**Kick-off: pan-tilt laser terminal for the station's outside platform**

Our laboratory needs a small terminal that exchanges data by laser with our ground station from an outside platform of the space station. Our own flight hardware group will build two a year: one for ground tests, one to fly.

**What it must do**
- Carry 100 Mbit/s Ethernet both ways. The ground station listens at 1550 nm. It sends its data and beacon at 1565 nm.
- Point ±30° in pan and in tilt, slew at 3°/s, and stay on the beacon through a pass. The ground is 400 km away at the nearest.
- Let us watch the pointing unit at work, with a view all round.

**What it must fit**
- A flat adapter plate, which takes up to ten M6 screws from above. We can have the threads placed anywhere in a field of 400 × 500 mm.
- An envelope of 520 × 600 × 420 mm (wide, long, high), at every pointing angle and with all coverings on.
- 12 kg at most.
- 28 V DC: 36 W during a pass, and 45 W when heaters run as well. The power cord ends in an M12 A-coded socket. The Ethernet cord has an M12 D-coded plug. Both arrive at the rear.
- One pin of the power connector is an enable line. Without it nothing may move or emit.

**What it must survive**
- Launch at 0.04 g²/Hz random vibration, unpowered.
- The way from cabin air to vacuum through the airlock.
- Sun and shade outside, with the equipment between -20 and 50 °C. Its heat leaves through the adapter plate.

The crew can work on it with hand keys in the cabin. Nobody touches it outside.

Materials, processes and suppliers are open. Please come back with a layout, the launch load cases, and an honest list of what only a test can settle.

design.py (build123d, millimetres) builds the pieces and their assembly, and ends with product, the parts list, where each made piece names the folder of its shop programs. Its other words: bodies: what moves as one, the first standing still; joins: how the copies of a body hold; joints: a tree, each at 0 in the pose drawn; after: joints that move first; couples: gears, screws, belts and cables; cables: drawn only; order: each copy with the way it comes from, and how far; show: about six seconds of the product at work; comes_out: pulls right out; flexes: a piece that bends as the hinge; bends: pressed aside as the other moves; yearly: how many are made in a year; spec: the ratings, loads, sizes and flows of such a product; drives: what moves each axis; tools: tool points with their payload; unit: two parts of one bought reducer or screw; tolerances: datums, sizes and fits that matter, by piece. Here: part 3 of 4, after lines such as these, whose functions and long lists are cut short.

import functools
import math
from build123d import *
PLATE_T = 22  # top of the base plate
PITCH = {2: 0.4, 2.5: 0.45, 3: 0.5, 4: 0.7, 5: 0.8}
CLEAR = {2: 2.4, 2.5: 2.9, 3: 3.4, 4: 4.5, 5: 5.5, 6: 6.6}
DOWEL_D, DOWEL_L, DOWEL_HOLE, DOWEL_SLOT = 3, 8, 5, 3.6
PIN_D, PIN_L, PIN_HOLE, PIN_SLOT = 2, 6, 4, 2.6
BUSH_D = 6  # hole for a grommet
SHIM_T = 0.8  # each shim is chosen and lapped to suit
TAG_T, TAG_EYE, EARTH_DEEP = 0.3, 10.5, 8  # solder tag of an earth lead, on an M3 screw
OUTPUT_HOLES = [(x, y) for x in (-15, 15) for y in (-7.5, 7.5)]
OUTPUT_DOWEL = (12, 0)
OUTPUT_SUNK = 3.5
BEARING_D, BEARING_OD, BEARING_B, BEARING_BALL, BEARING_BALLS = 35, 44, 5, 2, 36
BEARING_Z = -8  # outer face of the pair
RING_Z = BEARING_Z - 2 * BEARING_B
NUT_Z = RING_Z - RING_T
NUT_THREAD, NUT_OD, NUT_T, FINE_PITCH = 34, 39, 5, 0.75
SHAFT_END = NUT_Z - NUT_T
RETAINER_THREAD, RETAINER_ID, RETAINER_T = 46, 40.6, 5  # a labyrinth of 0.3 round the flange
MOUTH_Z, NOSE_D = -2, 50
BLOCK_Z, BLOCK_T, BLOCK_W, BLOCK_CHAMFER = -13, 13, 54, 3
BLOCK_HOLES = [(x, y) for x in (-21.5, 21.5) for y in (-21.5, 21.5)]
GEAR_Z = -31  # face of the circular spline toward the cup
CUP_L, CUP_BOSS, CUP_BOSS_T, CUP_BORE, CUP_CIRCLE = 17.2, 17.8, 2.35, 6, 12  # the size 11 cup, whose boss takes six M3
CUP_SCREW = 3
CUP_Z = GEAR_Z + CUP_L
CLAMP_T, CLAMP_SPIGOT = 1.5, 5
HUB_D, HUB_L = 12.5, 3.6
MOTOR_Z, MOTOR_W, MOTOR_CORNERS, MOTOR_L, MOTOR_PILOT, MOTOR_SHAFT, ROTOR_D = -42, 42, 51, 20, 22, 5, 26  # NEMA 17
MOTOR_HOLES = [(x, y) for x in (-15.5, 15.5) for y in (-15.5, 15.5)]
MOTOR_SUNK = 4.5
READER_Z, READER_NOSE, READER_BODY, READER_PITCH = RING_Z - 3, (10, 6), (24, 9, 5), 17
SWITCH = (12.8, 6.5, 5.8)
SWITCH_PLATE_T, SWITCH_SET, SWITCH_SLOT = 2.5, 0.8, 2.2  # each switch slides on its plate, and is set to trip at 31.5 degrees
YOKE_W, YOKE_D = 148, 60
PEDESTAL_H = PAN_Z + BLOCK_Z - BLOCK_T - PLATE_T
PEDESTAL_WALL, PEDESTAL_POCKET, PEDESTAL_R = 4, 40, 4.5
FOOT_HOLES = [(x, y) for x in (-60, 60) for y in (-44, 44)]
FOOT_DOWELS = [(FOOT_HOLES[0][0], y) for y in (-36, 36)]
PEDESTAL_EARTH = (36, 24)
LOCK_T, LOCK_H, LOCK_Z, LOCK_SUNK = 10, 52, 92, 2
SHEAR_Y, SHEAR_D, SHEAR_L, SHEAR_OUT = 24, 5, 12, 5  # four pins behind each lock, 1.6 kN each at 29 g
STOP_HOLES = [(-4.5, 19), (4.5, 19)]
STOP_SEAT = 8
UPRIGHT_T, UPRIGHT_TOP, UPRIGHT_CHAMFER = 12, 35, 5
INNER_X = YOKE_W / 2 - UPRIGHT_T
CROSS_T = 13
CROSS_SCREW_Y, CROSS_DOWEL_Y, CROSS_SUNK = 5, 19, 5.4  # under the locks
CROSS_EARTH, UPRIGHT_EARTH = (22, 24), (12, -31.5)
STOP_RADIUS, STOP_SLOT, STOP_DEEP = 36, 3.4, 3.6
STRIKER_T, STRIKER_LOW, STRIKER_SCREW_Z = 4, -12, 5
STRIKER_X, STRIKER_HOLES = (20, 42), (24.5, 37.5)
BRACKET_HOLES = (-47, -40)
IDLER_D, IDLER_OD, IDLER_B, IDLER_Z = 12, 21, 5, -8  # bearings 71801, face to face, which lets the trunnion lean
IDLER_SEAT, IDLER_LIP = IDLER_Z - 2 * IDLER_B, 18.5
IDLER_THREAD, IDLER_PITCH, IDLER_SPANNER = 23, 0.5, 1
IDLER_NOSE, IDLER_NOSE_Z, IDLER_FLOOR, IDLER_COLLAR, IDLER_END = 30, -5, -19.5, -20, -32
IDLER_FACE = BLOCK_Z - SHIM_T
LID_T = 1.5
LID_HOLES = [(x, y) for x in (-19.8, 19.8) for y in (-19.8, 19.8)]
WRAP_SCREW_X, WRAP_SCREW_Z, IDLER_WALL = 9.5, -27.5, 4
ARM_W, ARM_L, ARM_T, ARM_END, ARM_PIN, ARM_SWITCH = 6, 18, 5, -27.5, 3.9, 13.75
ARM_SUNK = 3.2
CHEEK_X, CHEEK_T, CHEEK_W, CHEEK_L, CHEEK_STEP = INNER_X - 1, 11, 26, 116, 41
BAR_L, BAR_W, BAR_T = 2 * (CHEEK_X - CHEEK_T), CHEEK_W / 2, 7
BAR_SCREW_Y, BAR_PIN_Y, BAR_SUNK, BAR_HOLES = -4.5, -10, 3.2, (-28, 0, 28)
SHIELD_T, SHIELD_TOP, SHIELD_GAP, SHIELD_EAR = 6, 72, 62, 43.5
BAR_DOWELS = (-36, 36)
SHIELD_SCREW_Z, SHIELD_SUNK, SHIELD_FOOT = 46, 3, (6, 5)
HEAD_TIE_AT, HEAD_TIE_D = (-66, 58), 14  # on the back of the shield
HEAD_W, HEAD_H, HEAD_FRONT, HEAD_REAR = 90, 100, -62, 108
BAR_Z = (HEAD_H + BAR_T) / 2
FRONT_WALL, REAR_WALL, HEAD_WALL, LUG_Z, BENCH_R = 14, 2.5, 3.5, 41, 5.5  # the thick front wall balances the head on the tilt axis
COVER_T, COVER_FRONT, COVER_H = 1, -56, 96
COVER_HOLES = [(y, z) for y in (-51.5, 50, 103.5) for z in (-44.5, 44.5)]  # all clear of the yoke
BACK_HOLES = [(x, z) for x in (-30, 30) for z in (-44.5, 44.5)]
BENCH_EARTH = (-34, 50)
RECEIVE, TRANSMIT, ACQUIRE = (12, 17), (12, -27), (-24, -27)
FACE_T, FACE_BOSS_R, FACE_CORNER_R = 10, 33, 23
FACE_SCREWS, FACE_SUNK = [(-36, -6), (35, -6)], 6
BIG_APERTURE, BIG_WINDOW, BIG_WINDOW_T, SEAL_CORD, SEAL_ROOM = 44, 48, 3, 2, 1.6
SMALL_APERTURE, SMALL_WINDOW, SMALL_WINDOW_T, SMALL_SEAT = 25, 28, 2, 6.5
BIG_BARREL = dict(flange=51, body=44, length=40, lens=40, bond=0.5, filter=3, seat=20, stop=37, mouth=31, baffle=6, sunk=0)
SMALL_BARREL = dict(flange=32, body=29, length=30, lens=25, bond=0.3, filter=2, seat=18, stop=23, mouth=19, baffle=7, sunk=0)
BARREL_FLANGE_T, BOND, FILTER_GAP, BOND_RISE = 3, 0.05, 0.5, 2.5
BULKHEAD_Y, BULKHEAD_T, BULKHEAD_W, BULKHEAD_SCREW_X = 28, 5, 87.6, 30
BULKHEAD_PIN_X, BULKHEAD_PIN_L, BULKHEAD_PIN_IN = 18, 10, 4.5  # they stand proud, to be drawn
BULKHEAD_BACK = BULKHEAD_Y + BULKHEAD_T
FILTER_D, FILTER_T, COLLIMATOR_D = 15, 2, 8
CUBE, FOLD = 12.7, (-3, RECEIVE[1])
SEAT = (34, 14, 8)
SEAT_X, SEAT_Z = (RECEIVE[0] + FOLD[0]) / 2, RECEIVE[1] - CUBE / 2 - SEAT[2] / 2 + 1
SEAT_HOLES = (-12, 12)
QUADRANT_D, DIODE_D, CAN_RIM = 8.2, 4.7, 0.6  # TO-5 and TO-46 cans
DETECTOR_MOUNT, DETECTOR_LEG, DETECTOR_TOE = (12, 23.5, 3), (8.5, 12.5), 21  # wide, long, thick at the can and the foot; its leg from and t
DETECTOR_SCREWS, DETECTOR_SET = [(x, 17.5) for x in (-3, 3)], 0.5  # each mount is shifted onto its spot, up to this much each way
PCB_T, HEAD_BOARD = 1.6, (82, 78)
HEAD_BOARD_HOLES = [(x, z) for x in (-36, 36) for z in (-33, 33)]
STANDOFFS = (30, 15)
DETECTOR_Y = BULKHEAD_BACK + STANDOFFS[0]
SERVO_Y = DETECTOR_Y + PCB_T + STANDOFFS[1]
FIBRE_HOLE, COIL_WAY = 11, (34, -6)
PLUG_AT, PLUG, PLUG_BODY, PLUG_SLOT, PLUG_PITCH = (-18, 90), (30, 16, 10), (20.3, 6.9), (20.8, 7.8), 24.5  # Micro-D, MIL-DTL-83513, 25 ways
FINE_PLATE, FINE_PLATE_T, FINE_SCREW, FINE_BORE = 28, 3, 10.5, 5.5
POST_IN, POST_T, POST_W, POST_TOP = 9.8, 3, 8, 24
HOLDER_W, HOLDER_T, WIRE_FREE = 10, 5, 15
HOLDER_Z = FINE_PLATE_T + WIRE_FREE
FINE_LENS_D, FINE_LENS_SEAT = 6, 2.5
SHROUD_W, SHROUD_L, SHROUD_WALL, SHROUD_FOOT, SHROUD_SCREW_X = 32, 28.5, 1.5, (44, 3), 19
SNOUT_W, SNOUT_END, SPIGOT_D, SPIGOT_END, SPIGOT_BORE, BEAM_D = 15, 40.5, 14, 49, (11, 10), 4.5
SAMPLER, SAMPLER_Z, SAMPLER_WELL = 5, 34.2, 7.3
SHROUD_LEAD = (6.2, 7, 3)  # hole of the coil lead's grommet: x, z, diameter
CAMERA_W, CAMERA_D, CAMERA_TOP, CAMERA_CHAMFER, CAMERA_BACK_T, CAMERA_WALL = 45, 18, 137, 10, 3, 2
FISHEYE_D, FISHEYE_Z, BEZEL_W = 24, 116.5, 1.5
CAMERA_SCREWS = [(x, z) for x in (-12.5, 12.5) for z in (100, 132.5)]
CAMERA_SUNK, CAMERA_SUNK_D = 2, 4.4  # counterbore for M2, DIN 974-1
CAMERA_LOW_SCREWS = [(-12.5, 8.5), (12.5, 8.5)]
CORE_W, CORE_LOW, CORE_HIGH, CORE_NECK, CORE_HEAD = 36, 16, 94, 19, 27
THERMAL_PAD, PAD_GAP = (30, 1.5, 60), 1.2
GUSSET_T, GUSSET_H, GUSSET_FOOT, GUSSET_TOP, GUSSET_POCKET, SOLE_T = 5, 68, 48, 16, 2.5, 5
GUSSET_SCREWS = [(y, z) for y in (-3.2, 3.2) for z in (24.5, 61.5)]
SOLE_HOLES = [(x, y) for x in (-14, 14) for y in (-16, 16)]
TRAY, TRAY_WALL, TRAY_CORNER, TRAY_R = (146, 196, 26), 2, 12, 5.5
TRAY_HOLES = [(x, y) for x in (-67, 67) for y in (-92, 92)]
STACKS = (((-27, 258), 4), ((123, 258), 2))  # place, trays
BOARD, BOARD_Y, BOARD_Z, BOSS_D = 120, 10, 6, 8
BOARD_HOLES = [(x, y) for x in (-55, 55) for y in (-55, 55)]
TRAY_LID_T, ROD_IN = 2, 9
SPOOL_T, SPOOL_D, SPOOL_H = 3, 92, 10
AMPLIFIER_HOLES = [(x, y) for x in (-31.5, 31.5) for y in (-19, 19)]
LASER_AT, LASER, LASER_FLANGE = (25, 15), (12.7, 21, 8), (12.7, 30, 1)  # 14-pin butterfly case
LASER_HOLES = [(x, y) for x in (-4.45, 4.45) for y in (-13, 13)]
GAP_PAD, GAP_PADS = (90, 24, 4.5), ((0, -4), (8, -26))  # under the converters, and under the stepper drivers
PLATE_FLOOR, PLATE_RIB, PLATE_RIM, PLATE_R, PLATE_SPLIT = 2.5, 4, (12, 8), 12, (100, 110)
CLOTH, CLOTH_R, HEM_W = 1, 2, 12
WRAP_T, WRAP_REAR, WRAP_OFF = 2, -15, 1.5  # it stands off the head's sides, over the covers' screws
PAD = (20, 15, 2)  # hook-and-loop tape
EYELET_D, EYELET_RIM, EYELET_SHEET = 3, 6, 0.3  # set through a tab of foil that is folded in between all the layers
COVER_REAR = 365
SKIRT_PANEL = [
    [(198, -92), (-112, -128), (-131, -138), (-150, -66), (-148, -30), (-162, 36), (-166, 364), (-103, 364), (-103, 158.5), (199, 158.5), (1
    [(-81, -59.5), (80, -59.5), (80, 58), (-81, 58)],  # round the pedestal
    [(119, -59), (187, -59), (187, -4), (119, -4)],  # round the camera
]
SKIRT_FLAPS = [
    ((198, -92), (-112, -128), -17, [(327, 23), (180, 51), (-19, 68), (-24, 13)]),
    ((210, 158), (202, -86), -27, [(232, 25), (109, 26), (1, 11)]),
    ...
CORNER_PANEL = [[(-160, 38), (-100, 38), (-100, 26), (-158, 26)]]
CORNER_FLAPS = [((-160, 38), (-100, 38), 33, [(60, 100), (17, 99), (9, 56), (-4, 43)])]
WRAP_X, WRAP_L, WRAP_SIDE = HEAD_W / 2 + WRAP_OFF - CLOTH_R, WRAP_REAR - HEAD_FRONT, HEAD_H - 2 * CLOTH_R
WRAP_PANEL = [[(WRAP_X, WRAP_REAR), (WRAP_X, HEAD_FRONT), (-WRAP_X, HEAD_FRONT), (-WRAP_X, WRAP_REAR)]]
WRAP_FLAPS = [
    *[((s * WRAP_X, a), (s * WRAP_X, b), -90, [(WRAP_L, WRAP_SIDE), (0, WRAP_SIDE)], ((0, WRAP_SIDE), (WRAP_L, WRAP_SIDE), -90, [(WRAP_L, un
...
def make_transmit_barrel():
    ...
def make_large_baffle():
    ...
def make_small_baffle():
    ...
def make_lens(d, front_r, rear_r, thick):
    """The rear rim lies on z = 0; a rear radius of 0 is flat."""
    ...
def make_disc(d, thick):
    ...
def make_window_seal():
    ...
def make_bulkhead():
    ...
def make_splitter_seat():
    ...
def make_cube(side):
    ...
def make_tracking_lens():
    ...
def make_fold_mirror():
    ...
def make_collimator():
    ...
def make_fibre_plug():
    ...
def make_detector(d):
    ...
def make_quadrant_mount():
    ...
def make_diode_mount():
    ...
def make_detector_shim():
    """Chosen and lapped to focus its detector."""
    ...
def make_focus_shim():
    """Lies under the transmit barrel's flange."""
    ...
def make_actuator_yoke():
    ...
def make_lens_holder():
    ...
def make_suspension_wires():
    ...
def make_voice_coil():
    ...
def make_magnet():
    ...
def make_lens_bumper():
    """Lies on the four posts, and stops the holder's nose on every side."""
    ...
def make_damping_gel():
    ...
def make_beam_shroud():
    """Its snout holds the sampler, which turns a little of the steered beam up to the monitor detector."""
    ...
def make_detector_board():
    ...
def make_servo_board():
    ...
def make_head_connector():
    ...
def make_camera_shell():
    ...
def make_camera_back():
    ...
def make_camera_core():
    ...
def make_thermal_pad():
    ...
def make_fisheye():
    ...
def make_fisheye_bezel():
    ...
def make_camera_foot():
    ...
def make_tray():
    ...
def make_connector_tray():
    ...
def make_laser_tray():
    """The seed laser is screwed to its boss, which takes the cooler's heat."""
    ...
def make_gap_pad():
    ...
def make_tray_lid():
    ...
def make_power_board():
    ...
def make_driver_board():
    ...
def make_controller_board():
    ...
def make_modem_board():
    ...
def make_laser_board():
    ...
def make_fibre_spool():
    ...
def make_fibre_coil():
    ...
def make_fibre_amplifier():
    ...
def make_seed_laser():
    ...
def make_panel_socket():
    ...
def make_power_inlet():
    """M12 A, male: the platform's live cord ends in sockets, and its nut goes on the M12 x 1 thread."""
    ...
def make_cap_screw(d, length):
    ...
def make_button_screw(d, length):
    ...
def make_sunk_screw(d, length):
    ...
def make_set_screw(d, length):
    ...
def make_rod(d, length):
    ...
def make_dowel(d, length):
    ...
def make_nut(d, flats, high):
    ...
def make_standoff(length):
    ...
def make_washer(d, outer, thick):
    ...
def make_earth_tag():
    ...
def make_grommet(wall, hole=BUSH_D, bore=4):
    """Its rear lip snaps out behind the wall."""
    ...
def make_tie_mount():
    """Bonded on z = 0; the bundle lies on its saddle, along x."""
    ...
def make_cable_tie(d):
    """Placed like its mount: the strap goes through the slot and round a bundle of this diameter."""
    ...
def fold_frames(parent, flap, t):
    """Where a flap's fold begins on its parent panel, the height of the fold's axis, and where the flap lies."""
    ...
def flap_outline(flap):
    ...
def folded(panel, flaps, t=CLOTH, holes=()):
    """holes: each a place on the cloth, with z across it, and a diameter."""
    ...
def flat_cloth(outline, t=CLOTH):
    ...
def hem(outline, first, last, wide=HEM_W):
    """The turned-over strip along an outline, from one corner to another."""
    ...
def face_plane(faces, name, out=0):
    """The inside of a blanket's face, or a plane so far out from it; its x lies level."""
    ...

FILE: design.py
def tailor(faces, frame, edges, first=()):
    """The corners of the panel in frame, and its flaps. first: the line of the fold that it hangs on."""
    lines, angles = list(first), []
    for edge in edges:
        name, cut = (edge, True) if isinstance(edge, str) else (edge[0], False)
        other = Plane(frame.inverse() * face_plane(faces, name, -CLOTH - SEAM_GAP if isinstance(edge, list) else 0).location)
        angle = math.acos(other.z_dir.Z)
        back = SEAM_GAP if cut else CLOTH_R * math.tan(angle / 2)
        lines.append([value / math.sin(angle) for value in (other.z_dir.X, other.z_dir.Y, other.z_dir.dot(other.origin) - back * math.sin(angle))])
        angles.append(-math.degrees(angle))
    corners = [((c * e - b * g) / (a * e - b * d), (a * g - c * d) / (a * e - b * d)) for (a, b, c), (d, e, g) in zip(lines, lines[1:] + lines[:1])]
    flaps = []
    for k, (edge, angle) in enumerate(zip(edges, angles), len(first)):
        if isinstance(edge, str):
            continue
        a, b = Vector(*corners[k]), Vector(*corners[k - 1])
        along = lambda reach: tuple(a + (b - a).normalized() * reach)[:2]
        beyond = lambda start, end: tailor(faces, fold_frames(frame, (along(start), along(end), angle), CLOTH)[2], edge[1:], [(0, -1, 0)])
        if isinstance(edge, list):
            long = (b - a).length - 2 * LAP_IN
            flaps.append((along(LAP_IN), along(LAP_IN + long), angle, [(long - LAP_W, LAP_W), (LAP_W, LAP_W)]))
        else:
            outline = beyond(0, 1)[0]
            start, end = max(0, outline[-1][0]) + RELIEF, min((b - a).length, outline[0][0]) - RELIEF
            outline, further = beyond(start, end)
            flaps.append((along(start), along(end), angle, outline, *further))
    return corners, flaps


def pattern(faces, panels):
    """The first panel and the flaps of a sewn blanket, in the plane of its first face."""
    outline, flaps = tailor(faces, face_plane(faces, panels[0]).location, panels[1:])
    return [outline], flaps


def eyelet_holes(frame, *numbers):
    """The holes of these eyelets, in a blanket that lies in frame."""
    return [(frame.inverse() * EYELETS[k], EYELET_D) for k in numbers]


def make_pod_blanket():
    return folded(*pattern(POD, POD_PATTERN), holes=POD_HOLES)


def make_head_hood():
    return folded(*pattern(HOOD, HOOD_PATTERN), holes=HOOD_HOLES)


def make_hood_ear():
    return folded(*pattern(EAR, EAR_PATTERN))


def make_electronics_blanket():
    return folded(*pattern(COVER, COVER_PATTERN), holes=COVER_TOP_HOLES)


def make_cover_front():
    return folded(*pattern(COVER, COVER_FRONT_PATTERN), holes=COVER_FRONT_HOLES)


def make_cover_ramp():
    return folded(*pattern(COVER, COVER_RAMP_PATTERN), holes=COVER_RAMP_HOLES)


def make_skirt():
    return folded(SKIRT_PANEL, SKIRT_FLAPS, holes=SKIRT_HOLES)


def make_corner_flap():
    return folded(CORNER_PANEL, CORNER_FLAPS)


def make_head_wrap():
    return folded(WRAP_PANEL, WRAP_FLAPS, WRAP_T, WRAP_HOLES)


def make_cradle_flap():
    return folded(CRADLE_PANEL, CRADLE_FLAPS, holes=CRADLE_HOLES)


def make_hood_flap():
    return flat_cloth(HOOD_FLAP)


def make_idler_blanket():
    return folded(IDLER_PANEL, IDLER_FLAPS, holes=IDLER_BLANKET_HOLES)


def make_rear_flange():
    return flat_cloth(FLANGE_OUTLINE)


def make_pod_band():
    """Its tongue is sewn inside the pod blanket."""
    return flat_cloth([(0, -33), (UPRIGHT_T, -33), (UPRIGHT_T, -28), (UPRIGHT_T + LAP_W, -28), (UPRIGHT_T + LAP_W, 22), (UPRIGHT_T, 22), (UPRIGHT_T, 27), (0, 27)])


def make_wrap_tape():
    return flat_cloth([(0, -46), (14, -46), (14, 46), (0, 46)], 0.5)


def make_seam_tape():
    return flat_cloth([(-5, -31), (5, -31), (5, 31), (-5, 31)], 0.5)


def make_band_tape():
    return flat_cloth([(-4, -27), (4, -27), (4, 27), (-4, 27)], 0.5)


def make_eyelet(cloth):
    """As set: its flange is pressed into the cloth's face at z = 0, and its end is rolled over a tag or washer behind."""
    bore, back = EYELET_D - 2 * EYELET_SHEET, -cloth - TAG_T
    with BuildPart() as eyelet:
        turned([(bore, 0), (bore + 0.4, 0.2), (EYELET_RIM, 0.2), (EYELET_RIM, 0.2 - EYELET_SHEET), (EYELET_D, 0.2 - EYELET_SHEET), (EYELET_D, back),
                (EYELET_D + 1.6, back), (EYELET_D + 1.2, back - 0.5), (bore + 0.4, back - 0.5), (bore, back)])
    return eyelet.part


def make_pod_patch():
    return flat_cloth([(x, y) for x, y in ((-13, -6), (13, -6), (13, 6), (-13, 6))], 0.5)


def make_flap_patch():
    return flat_cloth([(-10, -3.5), (10, -3.5), (10, 3.5), (-10, 3.5)], 0.5)


def make_cover_patch():
    return flat_cloth([(-50, 0), (0, 0), (-24, -25), (-50, -25)], 0.5)


def make_camera_flap_hem():
    return flat_cloth([(-20, 0), (20, 0), (11, -11), (-11, -11)])


def make_front_hem():
    return hem(flap_outline(SKIRT_FLAPS[0]), 2, 5)


def make_side_hem():
    return hem(flap_outline(SKIRT_FLAPS[1]), 2, 4, 8)


def make_left_flap_hem():
    return hem(flap_outline(SKIRT_FLAPS[4]), 1, 4)


def make_right_flap_hem():
    return hem(flap_outline(SKIRT_FLAPS[5]), 1, 3)


def make_flange_hem():
    return hem(FLANGE_OUTLINE, 0, 3)


def make_hook_tape():
    with BuildPart() as pad:
        Box(*PAD, align=STAND)
    return pad.part


# ================================================================ places
def each(frames, places):
    return [frame * place for frame in frames for place in places]


def screws(frames, way, points, screw):
    return [place * screw for place in each(frames, facing(way, points))]


HEADS = [HEAD_AT]
CHEEKS = (TILT_AT, IDLER_AT)
BARS = [HEAD_AT * Rot(0, a, 0) * Pos(0, 0, BAR_Z) for a in (0, 180)]
SIDES = [PAN_AT * Rot(0, 0, a) for a in (0, 180)]
SWITCH_SEATS = [*[PEDESTAL_AT * block * STOP_SWITCH for block in STOP_BLOCKS], *[IDLER_AT * seat for seat in ARM_SWITCHES]]
SWITCH_HANDS = (1, 1, *ARM_HANDS)
SWITCHES = [*SWITCH_SEATS[:3], SWITCH_SEATS[3] * Pos(0, 0, SWITCH[2]) * Rot(0, 180, 0)]
SWITCH_PLATES = [seat if hand > 0 else seat * Pos(0, 0, -SWITCH_PLATE_T) * Rot(0, 180, 0) for seat, hand in zip(SWITCH_SEATS, SWITCH_HANDS)]
BEARINGS = each(DRIVES, [Pos(0, 0, BEARING_Z - k * BEARING_B) for k in (1, 2)])
GEARS = each(DRIVES, [Pos(0, 0, GEAR_Z) * Rot(180, 0, 0)])
MOTORS = each(DRIVES, [Pos(0, 0, MOTOR_Z)])
YOKE_FRONT = PAN_AT * Pos(0, -YOKE_D / 2, 0) * Rot(90, 0, 0)

FACE_AT = on_axis((0, 0), HEAD_FRONT)
SIDE_COVERS = [HEAD_AT * Plane.YZ.offset(x).location for x in (BENCH_X, -HEAD_W / 2)]
FINE_SIDES = [FINE_AT * Rot(0, 0, a) * Pos(0, 0, HOLDER_Z + HOLDER_T / 2) * Rot(0, 90, 0) for a in range(0, 360, 90)]
HEAD_BOARDS = [HEAD_AT * Pos(0, y, 0) * Rot(-90, 0, 0) for y in (DETECTOR_Y, SERVO_Y)]
SHROUD_AT = FINE_AT
BARREL_PLACES = [on_axis(aperture, HEAD_FRONT + b["sunk"]) for aperture, b in BARRELS]
LENS_SEATS = [place * Pos(0, 0, -b["seat"]) for place, (_, b) in zip(BARREL_PLACES, BARRELS)]
FILTER_SEATS = [place * Pos(0, 0, -FILTER_GAP - b["filter"]) for place, (_, b) in zip(BARREL_PLACES, BARRELS)]
IDLE_BEARINGS = [IDLER_AT * Pos(0, 0, IDLER_SEAT + k * IDLER_B) for k in (0, 1)]
MONITOR_AT = SHROUD_AT * Pos(0, SNOUT_W / 2 + CAN_RIM, SAMPLER_Z) * Rot(90, 0, 0)
MOUNTS = [on_axis(a, BULKHEAD_BACK + SHIM_T) for a in DETECTED]
CANS = each(MOUNTS, [Pos(0, 0, -DETECTOR_MOUNT[1] - CAN_RIM)])
PLUG_PLACE = HEAD_AT * Pos(*PLUG_AT, HEAD_H / 2)
# The earth tags, with x along their tails: on the pedestal, the crossmember, the right and left uprights and the bench
EARTHS = [Plane(at, x_dir=tail, z_dir=way).location for at, tail, way in (
    (spot(PEDESTAL_AT, (*PEDESTAL_EARTH, PEDESTAL_H)), BACK, UP), (spot(PAN_AT, (*CROSS_EARTH, 0)), BACK, DOWN), (spot(HEAD_AT, (YOKE_W / 2, *UPRIGHT_EARTH)), FRONT, RIGHT),
    (spot(HEAD_AT, (-YOKE_W / 2, *UPRIGHT_EARTH)), BACK, LEFT), (spot(HEAD_AT, (*BENCH_EARTH, HEAD_H / 2)), FRONT, UP))]
LASER_PLACE = SHELVES[4] * Pos(*LASER_AT)
SPOOL_TOP = SHELVES[5] * Pos(0, 0, SPOOL_T)
FISHEYES = [POST_AT * place for s in (-1, 1) for place in facing((0, s, 0), [(0, s * (CAMERA_D / 2 - CAMERA_WALL), FISHEYE_Z)])]
SKIRT_AT = Pos(0, 0, PLATE_T)
ON_SKIRT = Pos(0, 0, PLATE_T + CLOTH)
FLANGE_AT = Pos(0, COVER_REAR + CLOTH, 0) * Rot(90, 0, 0)
POD_AT = HEAD_AT * Pos(YOKE_W / 2, 0, 0)
ROD_L = (120, 70)
TIE_X, TIE_HEIGHTS = -28, (128, 188)
# Each of the pan's service loops is tied at both ends: on the base plate's floor, and on the yoke
LOOP_TIES = [Pos(-INNER_X - UPRIGHT_T / 2, YOKE_D / 2, 163) * Rot(-90, 0, 90), *[Pos(x, 90, PLATE_FLOOR) * Rot(0, 0, 90) for x in (-30, -15.7, 14.5, 28)]]
HARNESS_TIES = [YOKE_FRONT * Pos(TIE_X, CROSS_T / 2, 0), *LOOP_TIES]
UPRIGHT_TIES = [Pos(INNER_X + UPRIGHT_T / 2, YOKE_D / 2, z) * Rot(-90, 0, 90) for z in TIE_HEIGHTS]
HEAD_TIE = HEAD_AT * Pos(HEAD_TIE_AT[0], SHIELD_T, HEAD_TIE_AT[1]) * Rot(-90, 0, 0)


def on_flap(k):
    return SKIRT_AT * fold_frames(Pos(), SKIRT_FLAPS[k], CLOTH)[2] * Pos(0, 0, CLOTH)


def on_face(frame, faces, name, at, turn=0, out=CLOTH):
    """On the outside of a sewn blanket, at the place nearest to a point."""
    plane = face_plane(faces, name, out)
    return frame * plane.location * Pos(*tuple(plane.to_local_coords(Vector(*at)))[:2]) * Rot(0, 0, turn)


WRAP_AT = HEAD_AT * Pos(0, 0, HEAD_H / 2)
WRAP_OUT = WRAP_X + CLOTH_R + WRAP_T
POD_CLOTH, HOOD_CLOTH = POD_AT * face_plane(POD, "front").location, HEAD_AT * face_plane(HOOD, "top").location
COVER_CLOTHS = [ON_SKIRT * face_plane(COVER, name).location for name in ("top", "front", "ramp")]
CRADLE_CLOTHS = each(BARS, [Pos(0, 0, BAR_T / 2)])


def on_lap(frame, panels):
    """Outside the cover, over the middle of a panel's last lap."""
    lap = pattern(COVER, panels)[1][-1]
    return fold_frames(frame, lap, CLOTH)[2] * Pos(math.dist(*lap[:2]) / 2, LAP_W / 2, 2 * CLOTH + SEAM_GAP)


def on_cradle_flap(frame):
    return fold_frames(fold_frames(frame, CRADLE_FLAPS[0], CLOTH)[2], CRADLE_FLAPS[0][4], CLOTH)[2] * Pos(13, 8, CLOTH)


# The earthing eyelets, with z out of the flange and x along the tag behind it. The first is on the pod.
# The others are on the skirt, the cover's front, the hood, the cradle flaps and the wrap, and the last two join the foils of the cover's three panels
EYELETS = [on_face(POD_AT, POD, "chin", (15, -28, -34)), SKIRT_AT * Pos(46, 76) * Rot(180, 0, 90), on_face(ON_SKIRT, COVER, "front", (20, 128, 12), out=0) * Rot(180, 0, 0),
           on_face(HEAD_AT, HOOD, "left", (0, 40, 52), 180), *[on_cradle_flap(frame) for frame in CRADLE_CLOTHS], HEAD_AT * Plane((-WRAP_OUT, -39, 35), x_dir=BACK, z_dir=LEFT).location,
           on_lap(COVER_CLOTHS[1], COVER_FRONT_PATTERN), on_lap(COVER_CLOTHS[2], COVER_RAMP_PATTERN)]
EYELET_BACKS = [place * Pos(0, 0, -cloth) * Rot(180, 0, 0) for place, cloth in zip(EYELETS, [CLOTH] * 6 + [WRAP_T] * 3)]
POD_HOLES, SKIRT_HOLES, HOOD_HOLES = eyelet_holes(POD_CLOTH, 0), eyelet_holes(SKIRT_AT, 1), eyelet_holes(HOOD_CLOTH, 3)
CRADLE_HOLES, WRAP_HOLES = eyelet_holes(CRADLE_CLOTHS[0], 4), eyelet_holes(WRAP_AT, 6)
COVER_TOP_HOLES, COVER_RAMP_HOLES = eyelet_holes(COVER_CLOTHS[0], 7, 8), eyelet_holes(COVER_CLOTHS[2], 8)
COVER_FRONT_HOLES = [*eyelet_holes(COVER_CLOTHS[1], 2, 7), (Pos(144, -110), 3)]  # the last keeps the corner from tearing
IDLER_BLANKET_HOLES = [(fold_frames(Pos(), IDLER_FLAPS[k], CLOTH)[2] * Pos(IDLER_FLAT - 0.8 + x, 6), d) for k, x, d in ((0, -WRAP_SCREW_X, CLEAR[3]), (0, WRAP_SCREW_X, CLEAR[3]), (4, 0, BUSH_D + 0.2))]
PATCHES = [*[on_flap(k) * Pos(x, y, CLOTH) * Rot(0, 0, turn) for k, x, y, turn in FLAP_PATCHES], WRAP_AT * fold_frames(Pos(), WRAP_FLAPS[2], WRAP_T)[2] * Pos(13, 8, WRAP_T), on_face(HEAD_AT, HOOD, "right", (0, 47, 42), 90),
           *EYELETS[4:6]]
TAPES = {  # the stitched tapes, by the blanket that they are sewn to
    "Electronics blanket-1": [on_face(ON_SKIRT, COVER, "side", (218, y, z), lean) for y, z, lean in SEAMS],
    "Rear flange blanket-1": [FLANGE_AT * Pos(x, z, CLOTH) * Rot(0, 0, lean) for x, z, lean in FLANGE_TAPES],
    "Cover ramp-1": [COVER_CLOTHS[2] * Pos(-15, -56, CLOTH) * Rot(0, 0, -4)],
    "Head hood-1": [on_face(HEAD_AT, HOOD, "top", (33, 60, 0))],
    "Skirt blanket-1": [*[ON_SKIRT * Pos(x, y) * Rot(0, 0, turn) for x, y, turn in SKIRT_TAPES], *[on_flap(k) * Pos(x, y) * Rot(0, 0, turn) for k, x, y, turn in HEM_TAPES]],
}


if __name__ == "__main__":
    cap, button = make_cap_screw, make_button_screw
    dowel, pin = make_dowel(DOWEL_D, DOWEL_L), make_dowel(PIN_D, PIN_L)
    many = lambda places, piece: [place * piece for place in places]
    assembly = Compound(children=[
        make_base_plate(),  # Base plate-1
        *screws([Pos()], UP, level(FOOT_DOWELS, PLATE_T - DOWEL_L / 2), dowel),  # Foot dowel
        PEDESTAL_AT * make_pedestal(),  # Pedestal-1
        *screws([PEDESTAL_AT], UP, level(FOOT_HOLES, PEDESTAL_WALL), cap(5, 16)),  # Foot screw
        *many(LOCKS, make_gimbal_lock()),  # Gimbal lock
        *screws(LOCKS, RIGHT, [(-SHEAR_OUT, y, z) for y, z in SHEAR_PINS], make_dowel(SHEAR_D, SHEAR_L)),  # Shear pin
        *screws(LOCKS, RIGHT, [(LOCK_T - LOCK_SUNK, y, z) for y, z in LOCK_HOLES], cap(5, 16)),  # Lock screw
        *many(each([PEDESTAL_AT], STOP_BLOCKS), make_stop_block()),  # Stop block
        *screws(each([PEDESTAL_AT], STOP_BLOCKS), UP, level(STOP_HOLES, STOP_SEAT), cap(3, 14)),  # Stop block screw
        *many(SWITCHES, make_limit_switch()),  # Limit switch
        *many(SWITCHES, make_switch_lever()),  # Switch lever
        *screws(SWITCH_SEATS, UP, level(SWITCH_HOLES, SWITCH[2]), cap(2, 8)),  # Switch screw
        *many(SWITCH_PLATES, make_switch_plate()),  # Switch plate
        *[seat * Pos(*p) * cap(2, 6) for seat, hand in zip(SWITCH_SEATS, SWITCH_HANDS) for p in switch_clamps(hand)],  # Switch plate screw
        *many(EARTHS, make_earth_tag()),  # Earth tag
        *screws(EARTHS, UP, [(0, 0, TAG_T)], cap(3, 6)),  # Earth screw

        *many(DRIVES, make_drive_housing()),  # Drive housing
        *many(DRIVES, make_output_shaft()),  # Output shaft
        *many(BEARINGS, make_bearing_outer_ring()),  # Output bearing outer ring
        *many(BEARINGS, make_bearing_balls()),  # Output bearing balls
        *many(BEARINGS, make_bearing_inner_ring()),  # Output bearing inner ring
        *many(each(DRIVES, [Pos(0, 0, RING_Z)]), make_encoder_ring()),  # Encoder ring
        *many(each(DRIVES, [Pos(0, 0, NUT_Z)]), make_preload_nut()),  # Preload nut
        *many(each(DRIVES, [Pos(0, 0, BEARING_Z)]), make_bearing_retainer()),  # Bearing retainer
        *many(GEARS, make_flexspline()),  # Flexspline
        *many(each(DRIVES, [Pos(0, 0, CUP_Z - CUP_BOSS_T)]), make_cup_clamp()),  # Cup clamp
        *screws(DRIVES, DOWN, level(CUP_HOLES, CUP_Z - CUP_BOSS_T - CLAMP_T), cap(CUP_SCREW, 10)),  # Cup screw
        *many(GEARS, make_circular_spline()),  # Circular spline
        *screws(GEARS, DOWN, level(GEAR_HOLES, 0), cap(2.5, 10)),  # Spline screw
        *many(GEARS, make_wave_generator()),  # Wave generator
        *many(each(GEARS, set_screw_places(MOTOR_SHAFT / 2 + 3)), make_set_screw(2, 3)),  # Hub set screw
        *many(DRIVES, make_motor_plate()),  # Motor plate
        *many(MOTORS, make_motor_caps()),  # Stepper motor caps
        *many(MOTORS, make_motor_stator()),  # Stepper motor stator
        *many(MOTORS, make_motor_rotor()),  # Stepper motor rotor
        *many(MOTORS, make_motor_ring()),  # Motor ring
        *screws(MOTORS, DOWN, level(MOTOR_HOLES, MOTOR_SUNK - MOTOR_L), cap(3, 20)),  # Motor screw
        *screws(DRIVES, DOWN, level(TAIL_HOLES, MOTOR_Z), cap(2.5, 12)),  # Motor plate screw
        *many(DRIVES, make_encoder_reader()),  # Encoder reader
        *screws(DRIVES, BACK, upright(READER_HOLES, BLOCK_W / 2 + READER_BODY[2] - 1), cap(2.5, 8)),  # Reader screw
        *many([*each(DRIVES, [Pos(-BLOCK_W / 2, 0, BLOCK_Z - BLOCK_T / 2) * Rot(0, -90, 0) * Rot(0, 0, 90)]), on_axis((-15, 0), HEAD_REAR)], make_film_heater()),  # Film heater
        *screws([PAN_AT], UP, level(BLOCK_HOLES, BLOCK_Z), cap(4, 20)),  # Housing screw
        *screws([TILT_AT], DOWN, level(BLOCK_HOLES, BLOCK_Z - BLOCK_T), cap(4, 20)),  # Housing screw
        *screws([*DRIVES, IDLER_AT], UP, level([OUTPUT_DOWEL], -DOWEL_L / 2), dowel),  # Output dowel

        PAN_AT * make_crossmember(),  # Crossmember-1
        *screws([PAN_AT], UP, level(OUTPUT_HOLES, CROSS_T - OUTPUT_SUNK), cap(3, 14)),  # Crossmember screw
        HEAD_AT * make_right_upright(),  # Right upright-1
        HEAD_AT * make_left_upright(),  # Left upright-1
        *screws(SIDES, RIGHT, [(INNER_X - DOWEL_L / 2, y, CROSS_T / 2) for y in across(CROSS_DOWEL_Y)], dowel),  # Upright dowel
        *screws(SIDES, RIGHT, [(YOKE_W / 2 - CROSS_SUNK, y, CROSS_T / 2) for y in across(CROSS_SCREW_Y)], cap(5, 16)),  # Upright screw
        YOKE_FRONT * make_striker(),  # Striker-1
        YOKE_FRONT * make_harness_bracket(),  # Harness bracket-1
        *screws([YOKE_FRONT], UP, [(x, STRIKER_SCREW_Z, STRIKER_T) for x in STRIKER_HOLES + BRACKET_HOLES], button(3, 10)),  # Striker screw
        *many([*HARNESS_TIES, *UPRIGHT_TIES, HEAD_TIE], make_tie_mount()),  # Tie mount
        *many(HARNESS_TIES, make_cable_tie(11)),  # Harness tie
        *many(UPRIGHT_TIES, make_cable_tie(6.5)),  # Cable tie

        IDLER_AT * make_trunnion(),  # Trunnion-1
        IDLER_AT * make_idler_housing(),  # Idler housing-1
        IDLER_AT * Pos(0, 0, IDLER_FACE) * make_idler_shim(),  # Idler shim-1
        *screws([IDLER_AT], DOWN, level(IDLER_HOLES, IDLER_FLOOR), cap(3, 12)),  # Idler screw
        *many(IDLE_BEARINGS, make_idle_outer_ring()),  # Idle bearing outer ring
        *many(IDLE_BEARINGS, make_idle_inner_ring()),  # Idle bearing inner ring
        IDLER_AT * Pos(0, 0, IDLER_Z) * make_idler_retainer(),  # Idler retainer-1
        IDLER_AT * make_limit_arm(),  # Limit arm-1
        IDLER_AT * Pos(ARM_PIN, 0, IDLER_SEAT - PIN_L / 2) * pin,  # Arm pin-1
        *screws([IDLER_AT], DOWN, [(0, 0, ARM_END + ARM_SUNK)], cap(3, 12)),  # Arm screw
        IDLER_AT * Pos(0, 0, IDLER_END - LID_T) * make_idler_lid(),  # Idler lid-1
        *screws([IDLER_AT], DOWN, level(LID_HOLES, IDLER_END - LID_T), button(2.5, 6)),  # Idler lid screw

        TILT_AT * make_cradle_cheek(),  # Cradle cheek-1
        IDLER_AT * make_left_cheek(),  # Left cheek-1
        *screws(CHEEKS, UP, level(OUTPUT_HOLES, CHEEK_T - OUTPUT_SUNK), cap(3, 12)),  # Cheek screw
        *many([frame * Pos(x, 0, -DOWEL_L / 2) for frame, x in zip(CHEEKS, across(STOP_RADIUS))], dowel),  # Tilt stop pin
        BARS[0] * make_cradle_bar(),  # Cradle bar-1
        BARS[1] * make_lower_bar(),  # Lower bar-1
        *screws(BARS, UP, [(x, -BAR_W / 2, -(BAR_T + DOWEL_L) / 2) for x in BAR_DOWELS], dowel),  # Head dowel
        *screws(CHEEKS, UP, [(x, BAR_PIN_Y, CHEEK_T - PIN_L / 2) for x in across(BAR_Z)], pin),  # Bar pin
        *[place * cap(3, 14) for frame, x in zip(CHEEKS, across(BAR_Z)) for place in each([frame], facing(DOWN, [(x, BAR_SCREW_Y, BAR_SUNK)]))],  # Bar screw
        *[place * cap(3, 16) for frame, x in zip(CHEEKS, across(BAR_Z)) for place in each([frame], facing(DOWN, [(-x, BAR_SCREW_Y, 0)]))],  # Top bar screw
        *screws(BARS, UP, [(x, -BAR_W / 2, BAR_T / 2 - BAR_SUNK) for x in BAR_HOLES], cap(3, 12)),  # Head screw
        HEAD_AT * make_shield(),  # Shield-1
        HEAD_AT * Rot(0, 180, 0) * make_cradle_tie(),  # Cradle tie-1
        *screws(CHEEKS, FRONT, [(x, SHIELD_SUNK - CHEEK_W / 2, CHEEK_T / 2) for x in across(SHIELD_SCREW_Z)], cap(3, 16)),  # Shield screw
        HEAD_TIE * make_cable_tie(HEAD_TIE_D),  # Head tie-1

        HEAD_AT * make_optical_bench(),  # Optical bench-1
        *many(SIDE_COVERS, make_head_cover()),  # Head cover
        *[place * button(2.5, 6) for s in (1, -1) for place in each(HEADS, facing((s, 0, 0), [(s * HEAD_W / 2, y, z) for y, z in COVER_HOLES]))],  # Cover screw
        on_axis((0, 0), HEAD_REAR + COVER_T) * make_back_cover(),  # Back cover-1
        *screws(HEADS, BACK, upright(BACK_HOLES, HEAD_REAR + COVER_T), button(2.5, 6)),  # Cover screw
        FACE_AT * make_window_plate(),  # Window plate-1
        *screws([FACE_AT], UP, level(FACE_SCREWS, FACE_T - FACE_SUNK), button(4, 12)),  # Window plate screw
        on_axis(RECEIVE, HEAD_FRONT - SEAL_ROOM) * make_disc(BIG_WINDOW, BIG_WINDOW_T),  # Receive window-1
        on_axis(RECEIVE, HEAD_FRONT - SEAL_ROOM / 2) * make_window_seal(),  # Window seal-1
        on_axis(TRANSMIT, HEAD_FRONT - SMALL_SEAT + SMALL_WINDOW_T) * make_disc(SMALL_WINDOW, SMALL_WINDOW_T),  # Transmit window-1
        on_axis(ACQUIRE, HEAD_FRONT - SMALL_SEAT + SMALL_WINDOW_T) * make_disc(SMALL_WINDOW, SMALL_WINDOW_T),  # Acquisition window-1
        BARREL_PLACES[0] * make_large_barrel(),  # Large barrel-1
        BARREL_PLACES[1] * make_transmit_barrel(),  # Transmit barrel-1
        BARREL_PLACES[2] * make_small_barrel(),  # Small barrel-1
        BARREL_PLACES[1] * Pos(0, 0, -BARREL_FLANGE_T - SHIM_T) * make_focus_shim(),  # Focus shim-1
        FILTER_SEATS[0] * make_disc(BIG_BARREL["lens"], BIG_BARREL["filter"]),  # Band filter-1
        FILTER_SEATS[2] * make_disc(SMALL_BARREL["lens"], SMALL_BARREL["filter"]),  # Acquisition filter-1
        FILTER_SEATS[0] * Pos(0, 0, -FILTER_GAP) * make_large_baffle(),  # Large baffle-1
        *many(each([BARREL_PLACES[1], FILTER_SEATS[2]], [Pos(0, 0, -FILTER_GAP)]), make_small_baffle()),  # Small baffle
        LENS_SEATS[0] * Pos(0, 0, 0.12) * make_lens(40, 49.24, 244, 14.2),  # Receive objective-1
        LENS_SEATS[1] * Pos(0, 0, 0.07) * make_lens(25, 22.88, 177, 10.8),  # Transmit objective-1
        LENS_SEATS[2] * Pos(0, 0, 0.07) * make_lens(25, 54.3, 176, 6.6),  # Acquisition objective-1
        *many([LENS_SEATS[0] * Pos(0, 0, BOND_RISE), FILTER_SEATS[0]], make_bond(BIG_BARREL)),  # Large bond
        *many([*each(LENS_SEATS[1:], [Pos(0, 0, BOND_RISE)]), FILTER_SEATS[2]], make_bond(SMALL_BARREL)),  # Small bond
        HEAD_AT * Pos(0, BULKHEAD_Y, 0) * make_bulkhead(),  # Bulkhead-1
        *[place * make_sunk_screw(2.5, 10) for s in (1, -1) for place in each(HEADS, facing((0, 0, s), [(x, BULKHEAD_Y + BULKHEAD_T / 2, s * HEAD_H / 2) for x in across(BULKHEAD_SCREW_X)]))],  # Bulkhead screw
        *screws(HEADS, UP, level(BULKHEAD_PINS, HEAD_H / 2 - HEAD_WALL - BULKHEAD_PIN_IN), make_dowel(PIN_D, BULKHEAD_PIN_L)),  # Bulkhead pin
        *many([on_axis(a, BULKHEAD_Y + FILTER_T) for a in (RECEIVE, ACQUIRE)], make_disc(FILTER_D, FILTER_T)),  # Blocking filter
        HEAD_AT * Pos(SEAT_X, BULKHEAD_BACK, SEAT_Z) * make_splitter_seat(),  # Splitter seat-1
        *screws(HEADS, FRONT, [(SEAT_X + x, BULKHEAD_Y, SEAT_Z) for x in SEAT_HOLES], cap(2.5, 10)),  # Seat screw
        HEAD_AT * Pos(RECEIVE[0], BULKHEAD_BACK + SEAT[1] / 2, RECEIVE[1]) * make_cube(CUBE),  # Beam splitter-1
        HEAD_AT * Pos(RECEIVE[0] - CUBE / 2, BULKHEAD_BACK + SEAT[1] / 2, RECEIVE[1]) * Rot(0, -90, 0) * make_tracking_lens(),  # Tracking lens-1
        HEAD_AT * Pos(FOLD[0], BULKHEAD_BACK + SEAT[1] / 2, FOLD[1]) * make_fold_mirror(),  # Fold mirror-1
        on_axis(TRANSMIT, BULKHEAD_Y) * make_collimator(),  # Fibre collimator-1
        on_axis(TRANSMIT, BULKHEAD_Y) * make_fibre_plug(),  # Fibre plug-1
        FINE_AT * make_actuator_yoke(),  # Actuator yoke-1
        *screws([FINE_AT], UP, level(FINE_HOLES, FINE_PLATE_T), cap(2.5, 8)),  # Actuator screw
        *many(each(FINE_SIDES, [Pos(0, 0, POST_IN)]), make_magnet()),  # Actuator magnet
        FINE_AT * make_suspension_wires(),  # Suspension wires-1
        FINE_AT * Pos(0, 0, HOLDER_Z) * make_lens_holder(),  # Lens holder-1
        *many(each(FINE_SIDES, [Pos(0, 0, HOLDER_W / 2)]), make_voice_coil()),  # Voice coil
        FINE_AT * Pos(0, 0, HOLDER_Z + FINE_LENS_SEAT) * Rot(180, 0, 0) * make_lens(FINE_LENS_D, 5.17, 0, 2.46),  # Fine lens-1
        FINE_AT * Pos(0, 0, FINE_PLATE_T) * make_damping_gel(),  # Damping gel-1
        FINE_AT * Pos(0, 0, POST_TOP) * make_lens_bumper(),  # Lens bumper-1
        SHROUD_AT * make_beam_shroud(),  # Beam shroud-1
        *screws([SHROUD_AT], UP, [(x, 0, SHROUD_FOOT[1]) for x in across(SHROUD_SCREW_X)], cap(2.5, 8)),  # Shroud screw
        SHROUD_AT * Pos(0, 0, SAMPLER_Z) * make_cube(SAMPLER),  # Beam sampler-1
        *many(MOUNTS, make_detector_shim()),  # Detector shim
        *many(MOUNTS[:2], make_quadrant_mount()),  # Quadrant mount
        MOUNTS[2] * make_diode_mount(),  # Diode mount-1
        *screws(MOUNTS, DOWN, level(DETECTOR_SCREWS, -DETECTOR_MOUNT[2]), make_washer(2.2, 5, 0.3)),  # Mount washer
        *screws(MOUNTS, DOWN, level(DETECTOR_SCREWS, -DETECTOR_MOUNT[2] - 0.3), cap(2, 8)),  # Mount screw
        *screws(HEADS, BACK, upright(HEAD_BOARD_HOLES, BULKHEAD_BACK), make_standoff(STANDOFFS[0])),  # Long standoff
        HEAD_BOARDS[0] * make_detector_board(),  # Detector board-1
        *many([*CANS[:2], MONITOR_AT], make_detector(QUADRANT_D)),  # Quadrant detector
        CANS[2] * make_detector(DIODE_D),  # Data detector-1

        *screws(HEADS, BACK, upright(HEAD_BOARD_HOLES, DETECTOR_Y + PCB_T), make_standoff(STANDOFFS[1])),  # Short standoff
        HEAD_BOARDS[1] * make_servo_board(),  # Servo board-1
        *screws(HEADS, BACK, upright(HEAD_BOARD_HOLES, SERVO_Y + PCB_T), cap(3, 6)),  # Servo board screw
        PLUG_PLACE * make_head_connector(),  # Head connector-1
        *screws(HEADS, UP, level(PLUG_HOLES, HEAD_H / 2 + 4), cap(2, 8)),  # Connector screw

        POST_AT * make_camera_foot(),  # Camera foot-1
        *screws([POST_AT], UP, level(SOLE_HOLES, SOLE_T), button(4, 12)),  # Camera foot screw
        POST_AT * make_camera_shell(),  # Camera shell-1
        POST_AT * make_camera_core(),  # Camera core-1
        *many(FISHEYES, make_fisheye()),  # Fisheye lens
        *many(FISHEYES, make_fisheye_bezel()),  # Fisheye bezel
        POST_AT * Pos(0, CAMERA_D / 2 - CAMERA_BACK_T - PAD_GAP + THERMAL_PAD[1] / 2, (CORE_LOW + CORE_HIGH) / 2) * make_thermal_pad(),  # Thermal pad-1
        POST_AT * make_camera_back(),  # Camera back-1
        *screws([POST_AT], FRONT, upright(CAMERA_SCREWS, CAMERA_SUNK - CAMERA_D / 2), cap(2, 16)),  # Camera screw
        *screws([POST_AT], BACK, upright(CAMERA_LOW_SCREWS, CAMERA_D / 2), cap(2, 6)),  # Camera back screw
        *screws([POST_AT * Rot(0, 0, a) for a in (0, 180)], RIGHT, [(CAMERA_W / 2 + GUSSET_T - GUSSET_POCKET, y, z) for y, z in GUSSET_SCREWS], cap(2, 6)),  # Gusset screw

        *many([TRAYS[0], TRAYS[3]], make_connector_tray()),  # Connector tray
        *many([TRAYS[k] for k in (1, 2, 5)], make_tray()),  # Tray
        TRAYS[4] * make_laser_tray(),  # Laser tray-1
        *many([shelf * Pos(*at, TRAY_WALL - BOARD_Z) for shelf, at in zip(SHELVES, GAP_PADS)], make_gap_pad()),  # Gap pad
        *many([Pos(*at, PLATE_T + count * TRAY[2]) for at, count in STACKS], make_tray_lid()),  # Tray lid
        *many([Pos(*p, PLATE_T - ROD_IN + ROD_L[0]) for p in ROD_HOLES[:4]], make_rod(4, ROD_L[0])),  # Long tie rod
        *many([Pos(*p, PLATE_T - ROD_IN + ROD_L[1]) for p in ROD_HOLES[4:]], make_rod(4, ROD_L[1])),  # Short tie rod
        *many([Pos(cx + x, cy + y, PLATE_T + count * TRAY[2] + TRAY_LID_T) for (cx, cy), count in STACKS for x, y in TRAY_HOLES], make_nut(4, 7, 3.2)),  # Stack nut
        SHELVES[0] * make_power_board(),  # Power board-1
        SHELVES[1] * make_driver_board(),  # Motor driver board-1
        SHELVES[2] * make_controller_board(),  # Controller board-1
        SHELVES[3] * make_modem_board(),  # Modem board-1
        SHELVES[4] * make_laser_board(),  # Laser board-1
        *screws(SHELVES[:5], UP, level(BOARD_HOLES, PCB_T), cap(3, 6)),  # Board screw
        LASER_PLACE * make_seed_laser(),  # Seed laser-1
        *screws([LASER_PLACE], UP, level(LASER_HOLES, LASER_FLANGE[2]), cap(2, 6)),  # Laser screw
        SHELVES[5] * make_fibre_spool(),  # Fibre spool-1
        *screws([SPOOL_TOP], UP, level(BOARD_HOLES, 0), cap(3, 8)),  # Spool screw
        SPOOL_TOP * make_fibre_coil(),  # Fibre coil-1
        SPOOL_TOP * make_fibre_amplifier(),  # Fibre amplifier-1
        *screws([SPOOL_TOP], UP, level(AMPLIFIER_HOLES, 5), cap(2.5, 8)),  # Amplifier screw
        PORTS[0] * make_power_inlet(),  # Power socket-1
        PORTS[1] * make_panel_socket(),  # Ethernet socket-1
        *many(each(PORTS, [Pos(0, 0, -TRAY_WALL - 3)]), make_nut(16, 19, 3)),  # Socket nut
        *screws([IDLER_AT], BACK, [(0, BLOCK_W / 2 + CLOTH, WRAP_SCREW_Z)], make_grommet(IDLER_WALL)),  # Short grommet
        *screws(HEADS, BACK, upright([TRANSMIT], HEAD_REAR + COVER_T), make_grommet(COVER_T, FIBRE_HOLE, 2.8)),  # Fibre grommet
        *screws(HEADS, BACK, upright([COIL_WAY], BULKHEAD_BACK), make_grommet(BULKHEAD_T)),  # Long grommet
        *screws([POST_AT], DOWN, [(0, 0, 0)], make_grommet(SOLE_T)),  # Long grommet
        *screws([SHROUD_AT], BACK, [(SHROUD_LEAD[0], SHROUD_W / 2, SHROUD_LEAD[1])], make_grommet(SHROUD_WALL, SHROUD_LEAD[2], 1.5)),  # Shroud grommet

        SKIRT_AT * make_skirt(),  # Skirt blanket-1
        on_flap(0) * make_front_hem(),  # Front hem-1
        on_flap(1) * make_side_hem(),  # Side hem-1
        on_flap(4) * make_left_flap_hem(),  # Left flap hem-1
        on_flap(5) * make_right_flap_hem(),  # Right flap hem-1
        ON_SKIRT * make_corner_flap(),  # Corner flap-1
        *many([on_flap(k) * Pos(math.dist(*SKIRT_FLAPS[k][:2]) / 2, SKIRT_FLAPS[k][3][0][1]) for k in (6, 7)], make_camera_flap_hem()),  # Camera flap hem
        COVER_CLOTHS[0] * make_electronics_blanket(),  # Electronics blanket-1
        COVER_CLOTHS[1] * make_cover_front(),  # Cover front-1
        COVER_CLOTHS[2] * make_cover_ramp(),  # Cover ramp-1
        on_face(ON_SKIRT, COVER, "front", (54, 146, 112)) * make_cover_patch(),  # Cover patch-1
        *many(sum(TAPES.values(), []), make_seam_tape()),  # Seam tape
        FLANGE_AT * make_rear_flange(),  # Rear flange blanket-1
        FLANGE_AT * Pos(0, 0, CLOTH) * make_flange_hem(),  # Flange hem-1
        POD_CLOTH * make_pod_blanket(),  # Pod blanket-1
        *many([on_face(POD_AT, POD, "end", (0, 2, -2)), on_face(POD_AT, POD, "top", (43, -3, 0), 90)], make_pod_patch()),  # Pod patch
        *many(PATCHES, make_flap_patch()),  # Flap patch
        *many(EYELETS[:6], make_eyelet(CLOTH)),  # Blanket eyelet
        *many(EYELETS[6:], make_eyelet(WRAP_T)),  # Long eyelet
        *many(EYELET_BACKS[:7], make_earth_tag()),  # Blanket tag
        *many(EYELET_BACKS[7:], make_washer(3.2, EYELET_RIM, TAG_T)),  # Eyelet washer
        HEAD_AT * Pos(INNER_X, -YOKE_D / 2, 0) * Rot(90, 0, 0) * make_pod_band(),  # Pod band-1
        HEAD_AT * Pos(INNER_X + UPRIGHT_T / 2, -YOKE_D / 2 - CLOTH, -3) * Rot(90, 0, 0) * make_band_tape(),  # Band tape-1
        IDLER_AT * Pos(0, 0, IDLER_END - LID_T - CLOTH_R - CLOTH) * make_idler_blanket(),  # Idler blanket-1
        *screws([IDLER_AT], FRONT, [(x, -BLOCK_W / 2 - CLOTH, WRAP_SCREW_Z) for x in across(WRAP_SCREW_X)], button(3, 6)),  # Blanket screw
        WRAP_AT * make_head_wrap(),  # Head wrap-1
        *many([HEAD_AT * Rot(0, a, 0) * Pos(WRAP_OUT, y, 0) * Plane.YZ.location for a in (0, 180) for y in (WRAP_REAR - 15, HEAD_FRONT + 1)], make_wrap_tape()),  # Wrap tape
        *many(CRADLE_CLOTHS, make_cradle_flap()),  # Cradle flap
        HOOD_CLOTH * make_head_hood(),  # Head hood-1
        HEAD_AT * face_plane(EAR, "side").location * make_hood_ear(),  # Hood ear-1
        HEAD_AT * Pos(0, 0, HOOD_TOP + CLOTH) * make_hood_flap(),  # Hood flap-1
        *many([TILT_AT * Pos(BLOCK_W / 2, 0, BLOCK_Z - PAD[1] / 2) * Rot(0, 90, 0) * Rot(0, 0, 90), *[HEAD_AT * Pos(x, 70, -HEAD_H / 2 - PAD[2]) for x in across(25)]], make_hook_tape()),  # Hook tape
    ])


# ================================================================ product
def copies(name, first, last=None):
    return [f"{name}-{k}" for k in range(first, (last or first) + 1)]


def share(name, per, k):
    """The copies of a piece that belong to the k-th of several like groups."""
    return copies(name, k * per + 1, (k + 1) * per)


def made(material, finish, names, **more):
    return {name: {"folder": name.lower().replace(" ", "_"), "material": material, "finish": finish, **more} for name in names}


def bought(what, material, finish, grams, **more):
    return {"bought": what, "material": material, "finish": finish, "grams": grams, **more}


def standard(what, *names):
    return {name: {"bought": what, "finish": "stainless steel"} for name in names}


def thread(male, d, pitch, a, b):
    return {"male": male, "d": d, "pitch": pitch, "from": list(a), "to": list(b)}


def heading(place, way):
    """A direction of a placed piece."""
    return [round(a - b, 6) for a, b in zip(spot(place, way), spot(place, (0, 0, 0)))]


def put(what, way, travel=30):
    return {"put": [what] if isinstance(what, str) else what, "from": list(way), "travel": travel}


def draped(what):
    return {"put": [what], "in_place": "tied"}


CHROMATE, BRONZE, GREY_GOLD, BLACK, WHITE = "#b5a054 metal", "#94704c metal", "#a09a84 metal", "black anodised", "#f3eef5 fabric"
GEAR_SET = "strain wave reducer, cup component set 11, 100 to 1, 5 N m"  # in stainless steel; it and all bearings have vacuum grease
STEPPER = "vacuum stepper motor NEMA 17, 42 x 20, through-bolted, 1.8 degrees, 0.14 N m, 1 A, 3.5 ohm, on 12 V"
BEARING = "thin section angular contact bearing 35 x 44 x 5, 440C, 36 balls, 25 degrees, matched back to back, 2.1 kN"
IDLE_BEARING = "angular contact bearing 71801, 12 x 21 x 5, 440C, 15 degrees, matched face to face, 1.1 kN"
SILICONE = "low-outgassing RTV silicone adhesive"
ENCODER = "magnetic encoder ring and reader 41, bore 35, absolute 18 bit, 5 V"
MICROSWITCH = "subminiature microswitch with leaf lever 12.8 x 6.5 x 5.8, 1 A 125 V"
CAMERA = "full-sphere camera core with two fisheye lenses, USB, 5 V 2.5 W"
STANDOFF = lambda long: bought(f"male-female hexagon standoff M3 x {long} + 6", "aluminium 6061-T6", "aluminium", round(long / 14, 1), threads=[thread(True, 3, 0.5, (0, 0, 0), (0, 0, -6)), thread(False, 3, 0.5, (0, 0, long), (0, 0, long - 7))])
SOCKET = lambda what: bought(f"{what}, panel socket M12, front mount, 4 A", "brass, nickel plated", "nickel", 21, threads=[thread(True, 16, 1.5, (0, 0, 0), (0, 0, -15))])

PIECES = {
    **made("aluminium 6061-T6", CHROMATE, ["Base plate"], threads=[thread(False, 4, PITCH[4], (*p, PLATE_T), (*p, PLATE_T - ROD_IN - 1)) for p in ROD_HOLES]),
    **made("aluminium 6061-T6", CHROMATE, ["Pedestal", "Stop block", "Striker", "Harness bracket", "Shield", "Cradle tie", "Limit arm", "Tray", "Connector tray", "Laser tray", "Fibre spool"]),
    **made("aluminium 6061-T6", CHROMATE, ["Idler housing"], threads=[thread(False, IDLER_THREAD, IDLER_PITCH, (0, 0, IDLER_NOSE_Z), (0, 0, IDLER_Z + 1))]),
    **made("aluminium 6061-T6", "#b9aa92 metal", ["Gimbal lock"]),
    **made("aluminium 7075-T6", CHROMATE, ["Crossmember", "Right upright", "Left upright", "Cradle cheek", "Left cheek", "Cradle bar", "Lower bar", "Motor plate", "Motor ring"]),
    **made("aluminium 7075-T6", CHROMATE, ["Drive housing"], threads=[thread(False, RETAINER_THREAD, FINE_PITCH, (0, 0, MOUTH_Z), (0, 0, BEARING_Z + 1))]),
    **made("aluminium 5052-H32", CHROMATE, ["Idler lid", "Tray lid"]),
    **made("titanium grade 2", "titanium", ["Output shaft"], threads=[thread(True, NUT_THREAD, FINE_PITCH, (0, 0, SHAFT_END), (0, 0, NUT_Z - 1))]),
    **made("titanium grade 2", "titanium", ["Trunnion"]),
    **made("stainless steel 303", "stainless steel", ["Preload nut"], threads=[thread(False, NUT_THREAD, FINE_PITCH, (0, 0, 0), (0, 0, -NUT_T))]),
    **made("stainless steel 303", "stainless steel", ["Bearing retainer"], threads=[thread(True, RETAINER_THREAD, FINE_PITCH, (0, 0, 0), (0, 0, RETAINER_T))]),
    **made("stainless steel 303", "stainless steel", ["Idler retainer"], threads=[thread(True, IDLER_THREAD, IDLER_PITCH, (0, 0, 0), (0, 0, IDLER_NOSE_Z - IDLER_Z))]),
    **made("stainless steel 303", "stainless steel", ["Cup clamp", "Switch plate"]),
    **made("stainless steel 304", "stainless steel", ["Focus shim", "Detector shim", "Idler shim"]),
    **made("aluminium 6061-T6", BRONZE, ["Optical bench", "Window plate"]),
    **made("aluminium 5052-H32", BRONZE, ["Head cover", "Back cover"]),
    **made("aluminium 6061-T6", BLACK, ["Large barrel", "Small barrel", "Transmit barrel", "Large baffle", "Small baffle", "Bulkhead", "Splitter seat", "Beam shroud", "Quadrant mount", "Diode mount"]),
    **made("mild steel S235", "nickel", ["Actuator yoke"]),
    **made("phenolic laminate", "brown plastic", ["Lens holder"]),
    **made("rubber FKM", "black rubber", ["Lens bumper"]),
    **made("aluminium 6061-T6", GREY_GOLD, ["Camera foot", "Camera shell", "Camera back"]),
    **made("FR4", "green", ["Power board", "Motor driver board", "Controller board", "Modem board", "Laser board", "Detector board", "Servo board"]),
    # Hems, tapes, patches, the pod's band, the rear flange, the corner flap and the hood's flap and ear are cloth alone.
    **made("fabric", WHITE, ["Skirt blanket", "Front hem", "Side hem", "Left flap hem", "Right flap hem", "Corner flap", "Electronics blanket", "Rear flange blanket", "Flange hem", "Pod blanket",
                             "Seam tape", "Pod patch", "Pod band", "Idler blanket", "Head wrap", "Wrap tape", "Cradle flap", "Head hood", "Hood flap",
                             "Hood ear", "Cover front", "Cover ramp", "Cover patch", "Flap patch", "Camera flap hem", "Band tape"]),
    "Circular spline": bought(GEAR_SET, "stainless steel", "grey steel", 25),
    "Flexspline": bought(GEAR_SET, "stainless steel", "bright steel", 10, flexible=True),
    "Wave generator": bought(GEAR_SET, "bearing steel", "bright steel", 15, threads=[thread(False, 2, 0.4, spot(p, (0, 0, MOTOR_SHAFT / 2)), spot(p, (0, 0, HUB_D / 2))) for p in set_screw_places(0)]),
    "Stepper motor caps": bought(STEPPER, "die-cast aluminium", "aluminium", 34),
    "Stepper motor stator": bought(STEPPER, "laminated steel", "black paint", 66),
    "Stepper motor rotor": bought(STEPPER, "stainless steel 303", "ground steel", 30),
    "Output bearing outer ring": bought(BEARING, "stainless steel 440C", "ground steel", 7.5),
    "Output bearing balls": bought(BEARING, "stainless steel 440C", "bright steel", 1.9),
    "Output bearing inner ring": bought(BEARING, "stainless steel 440C", "ground steel", 6),
    "Idle bearing outer ring": bought(IDLE_BEARING, "stainless steel 440C", "ground steel", 4),
    "Idle bearing inner ring": bought(IDLE_BEARING, "stainless steel 440C", "ground steel", 2),
    "Encoder ring": bought(ENCODER, "stainless steel 430", "blackened steel", 13),
    "Encoder reader": bought(ENCODER, "aluminium", "black anodised", 4),
    "Limit switch": bought(MICROSWITCH, "pbt", "black plastic", 0.5),
    "Switch lever": bought(MICROSWITCH, "stainless steel 301", "stainless steel", 0.05, flexible=True),
    "Film heater": bought("polyimide film heater 15 V 2 W with thermistor and thermostat", "polyimide", "#c06a14 plastic", 0.3),
    "Receive window": bought("silicon window 48 x 3, coated for 1550 nm", "glass", "#0c0a10 gloss paint", 12.6),
    "Transmit window": bought("filter glass window 28 x 2, coated for 1550 nm", "glass", "#4f7a48 gloss paint", 3.1),
    "Acquisition window": bought("filter glass window 28 x 2, coated for the beacon", "glass", "#75626a gloss paint", 3.1),
    "Window seal": {"bought": "ORING 44x2", "material": "silicone", "finish": "black rubber"},
    "Receive objective": bought("achromatic doublet 40 mm, f 100 mm, coated for 1550 nm", "glass", "clear", 42),
    "Transmit objective": bought("achromatic doublet 25 mm, f 50 mm, coated for 1550 nm", "glass", "clear", 12),
    "Acquisition objective": bought("achromatic doublet 25 mm, f 100 mm, coated for 1550 nm", "glass", "clear", 8),
    "Fine lens": bought("moulded aspheric lens 6 mm, plano-convex, f 10 mm, glass, coated for 1550 nm", "glass", "clear", 0.15),
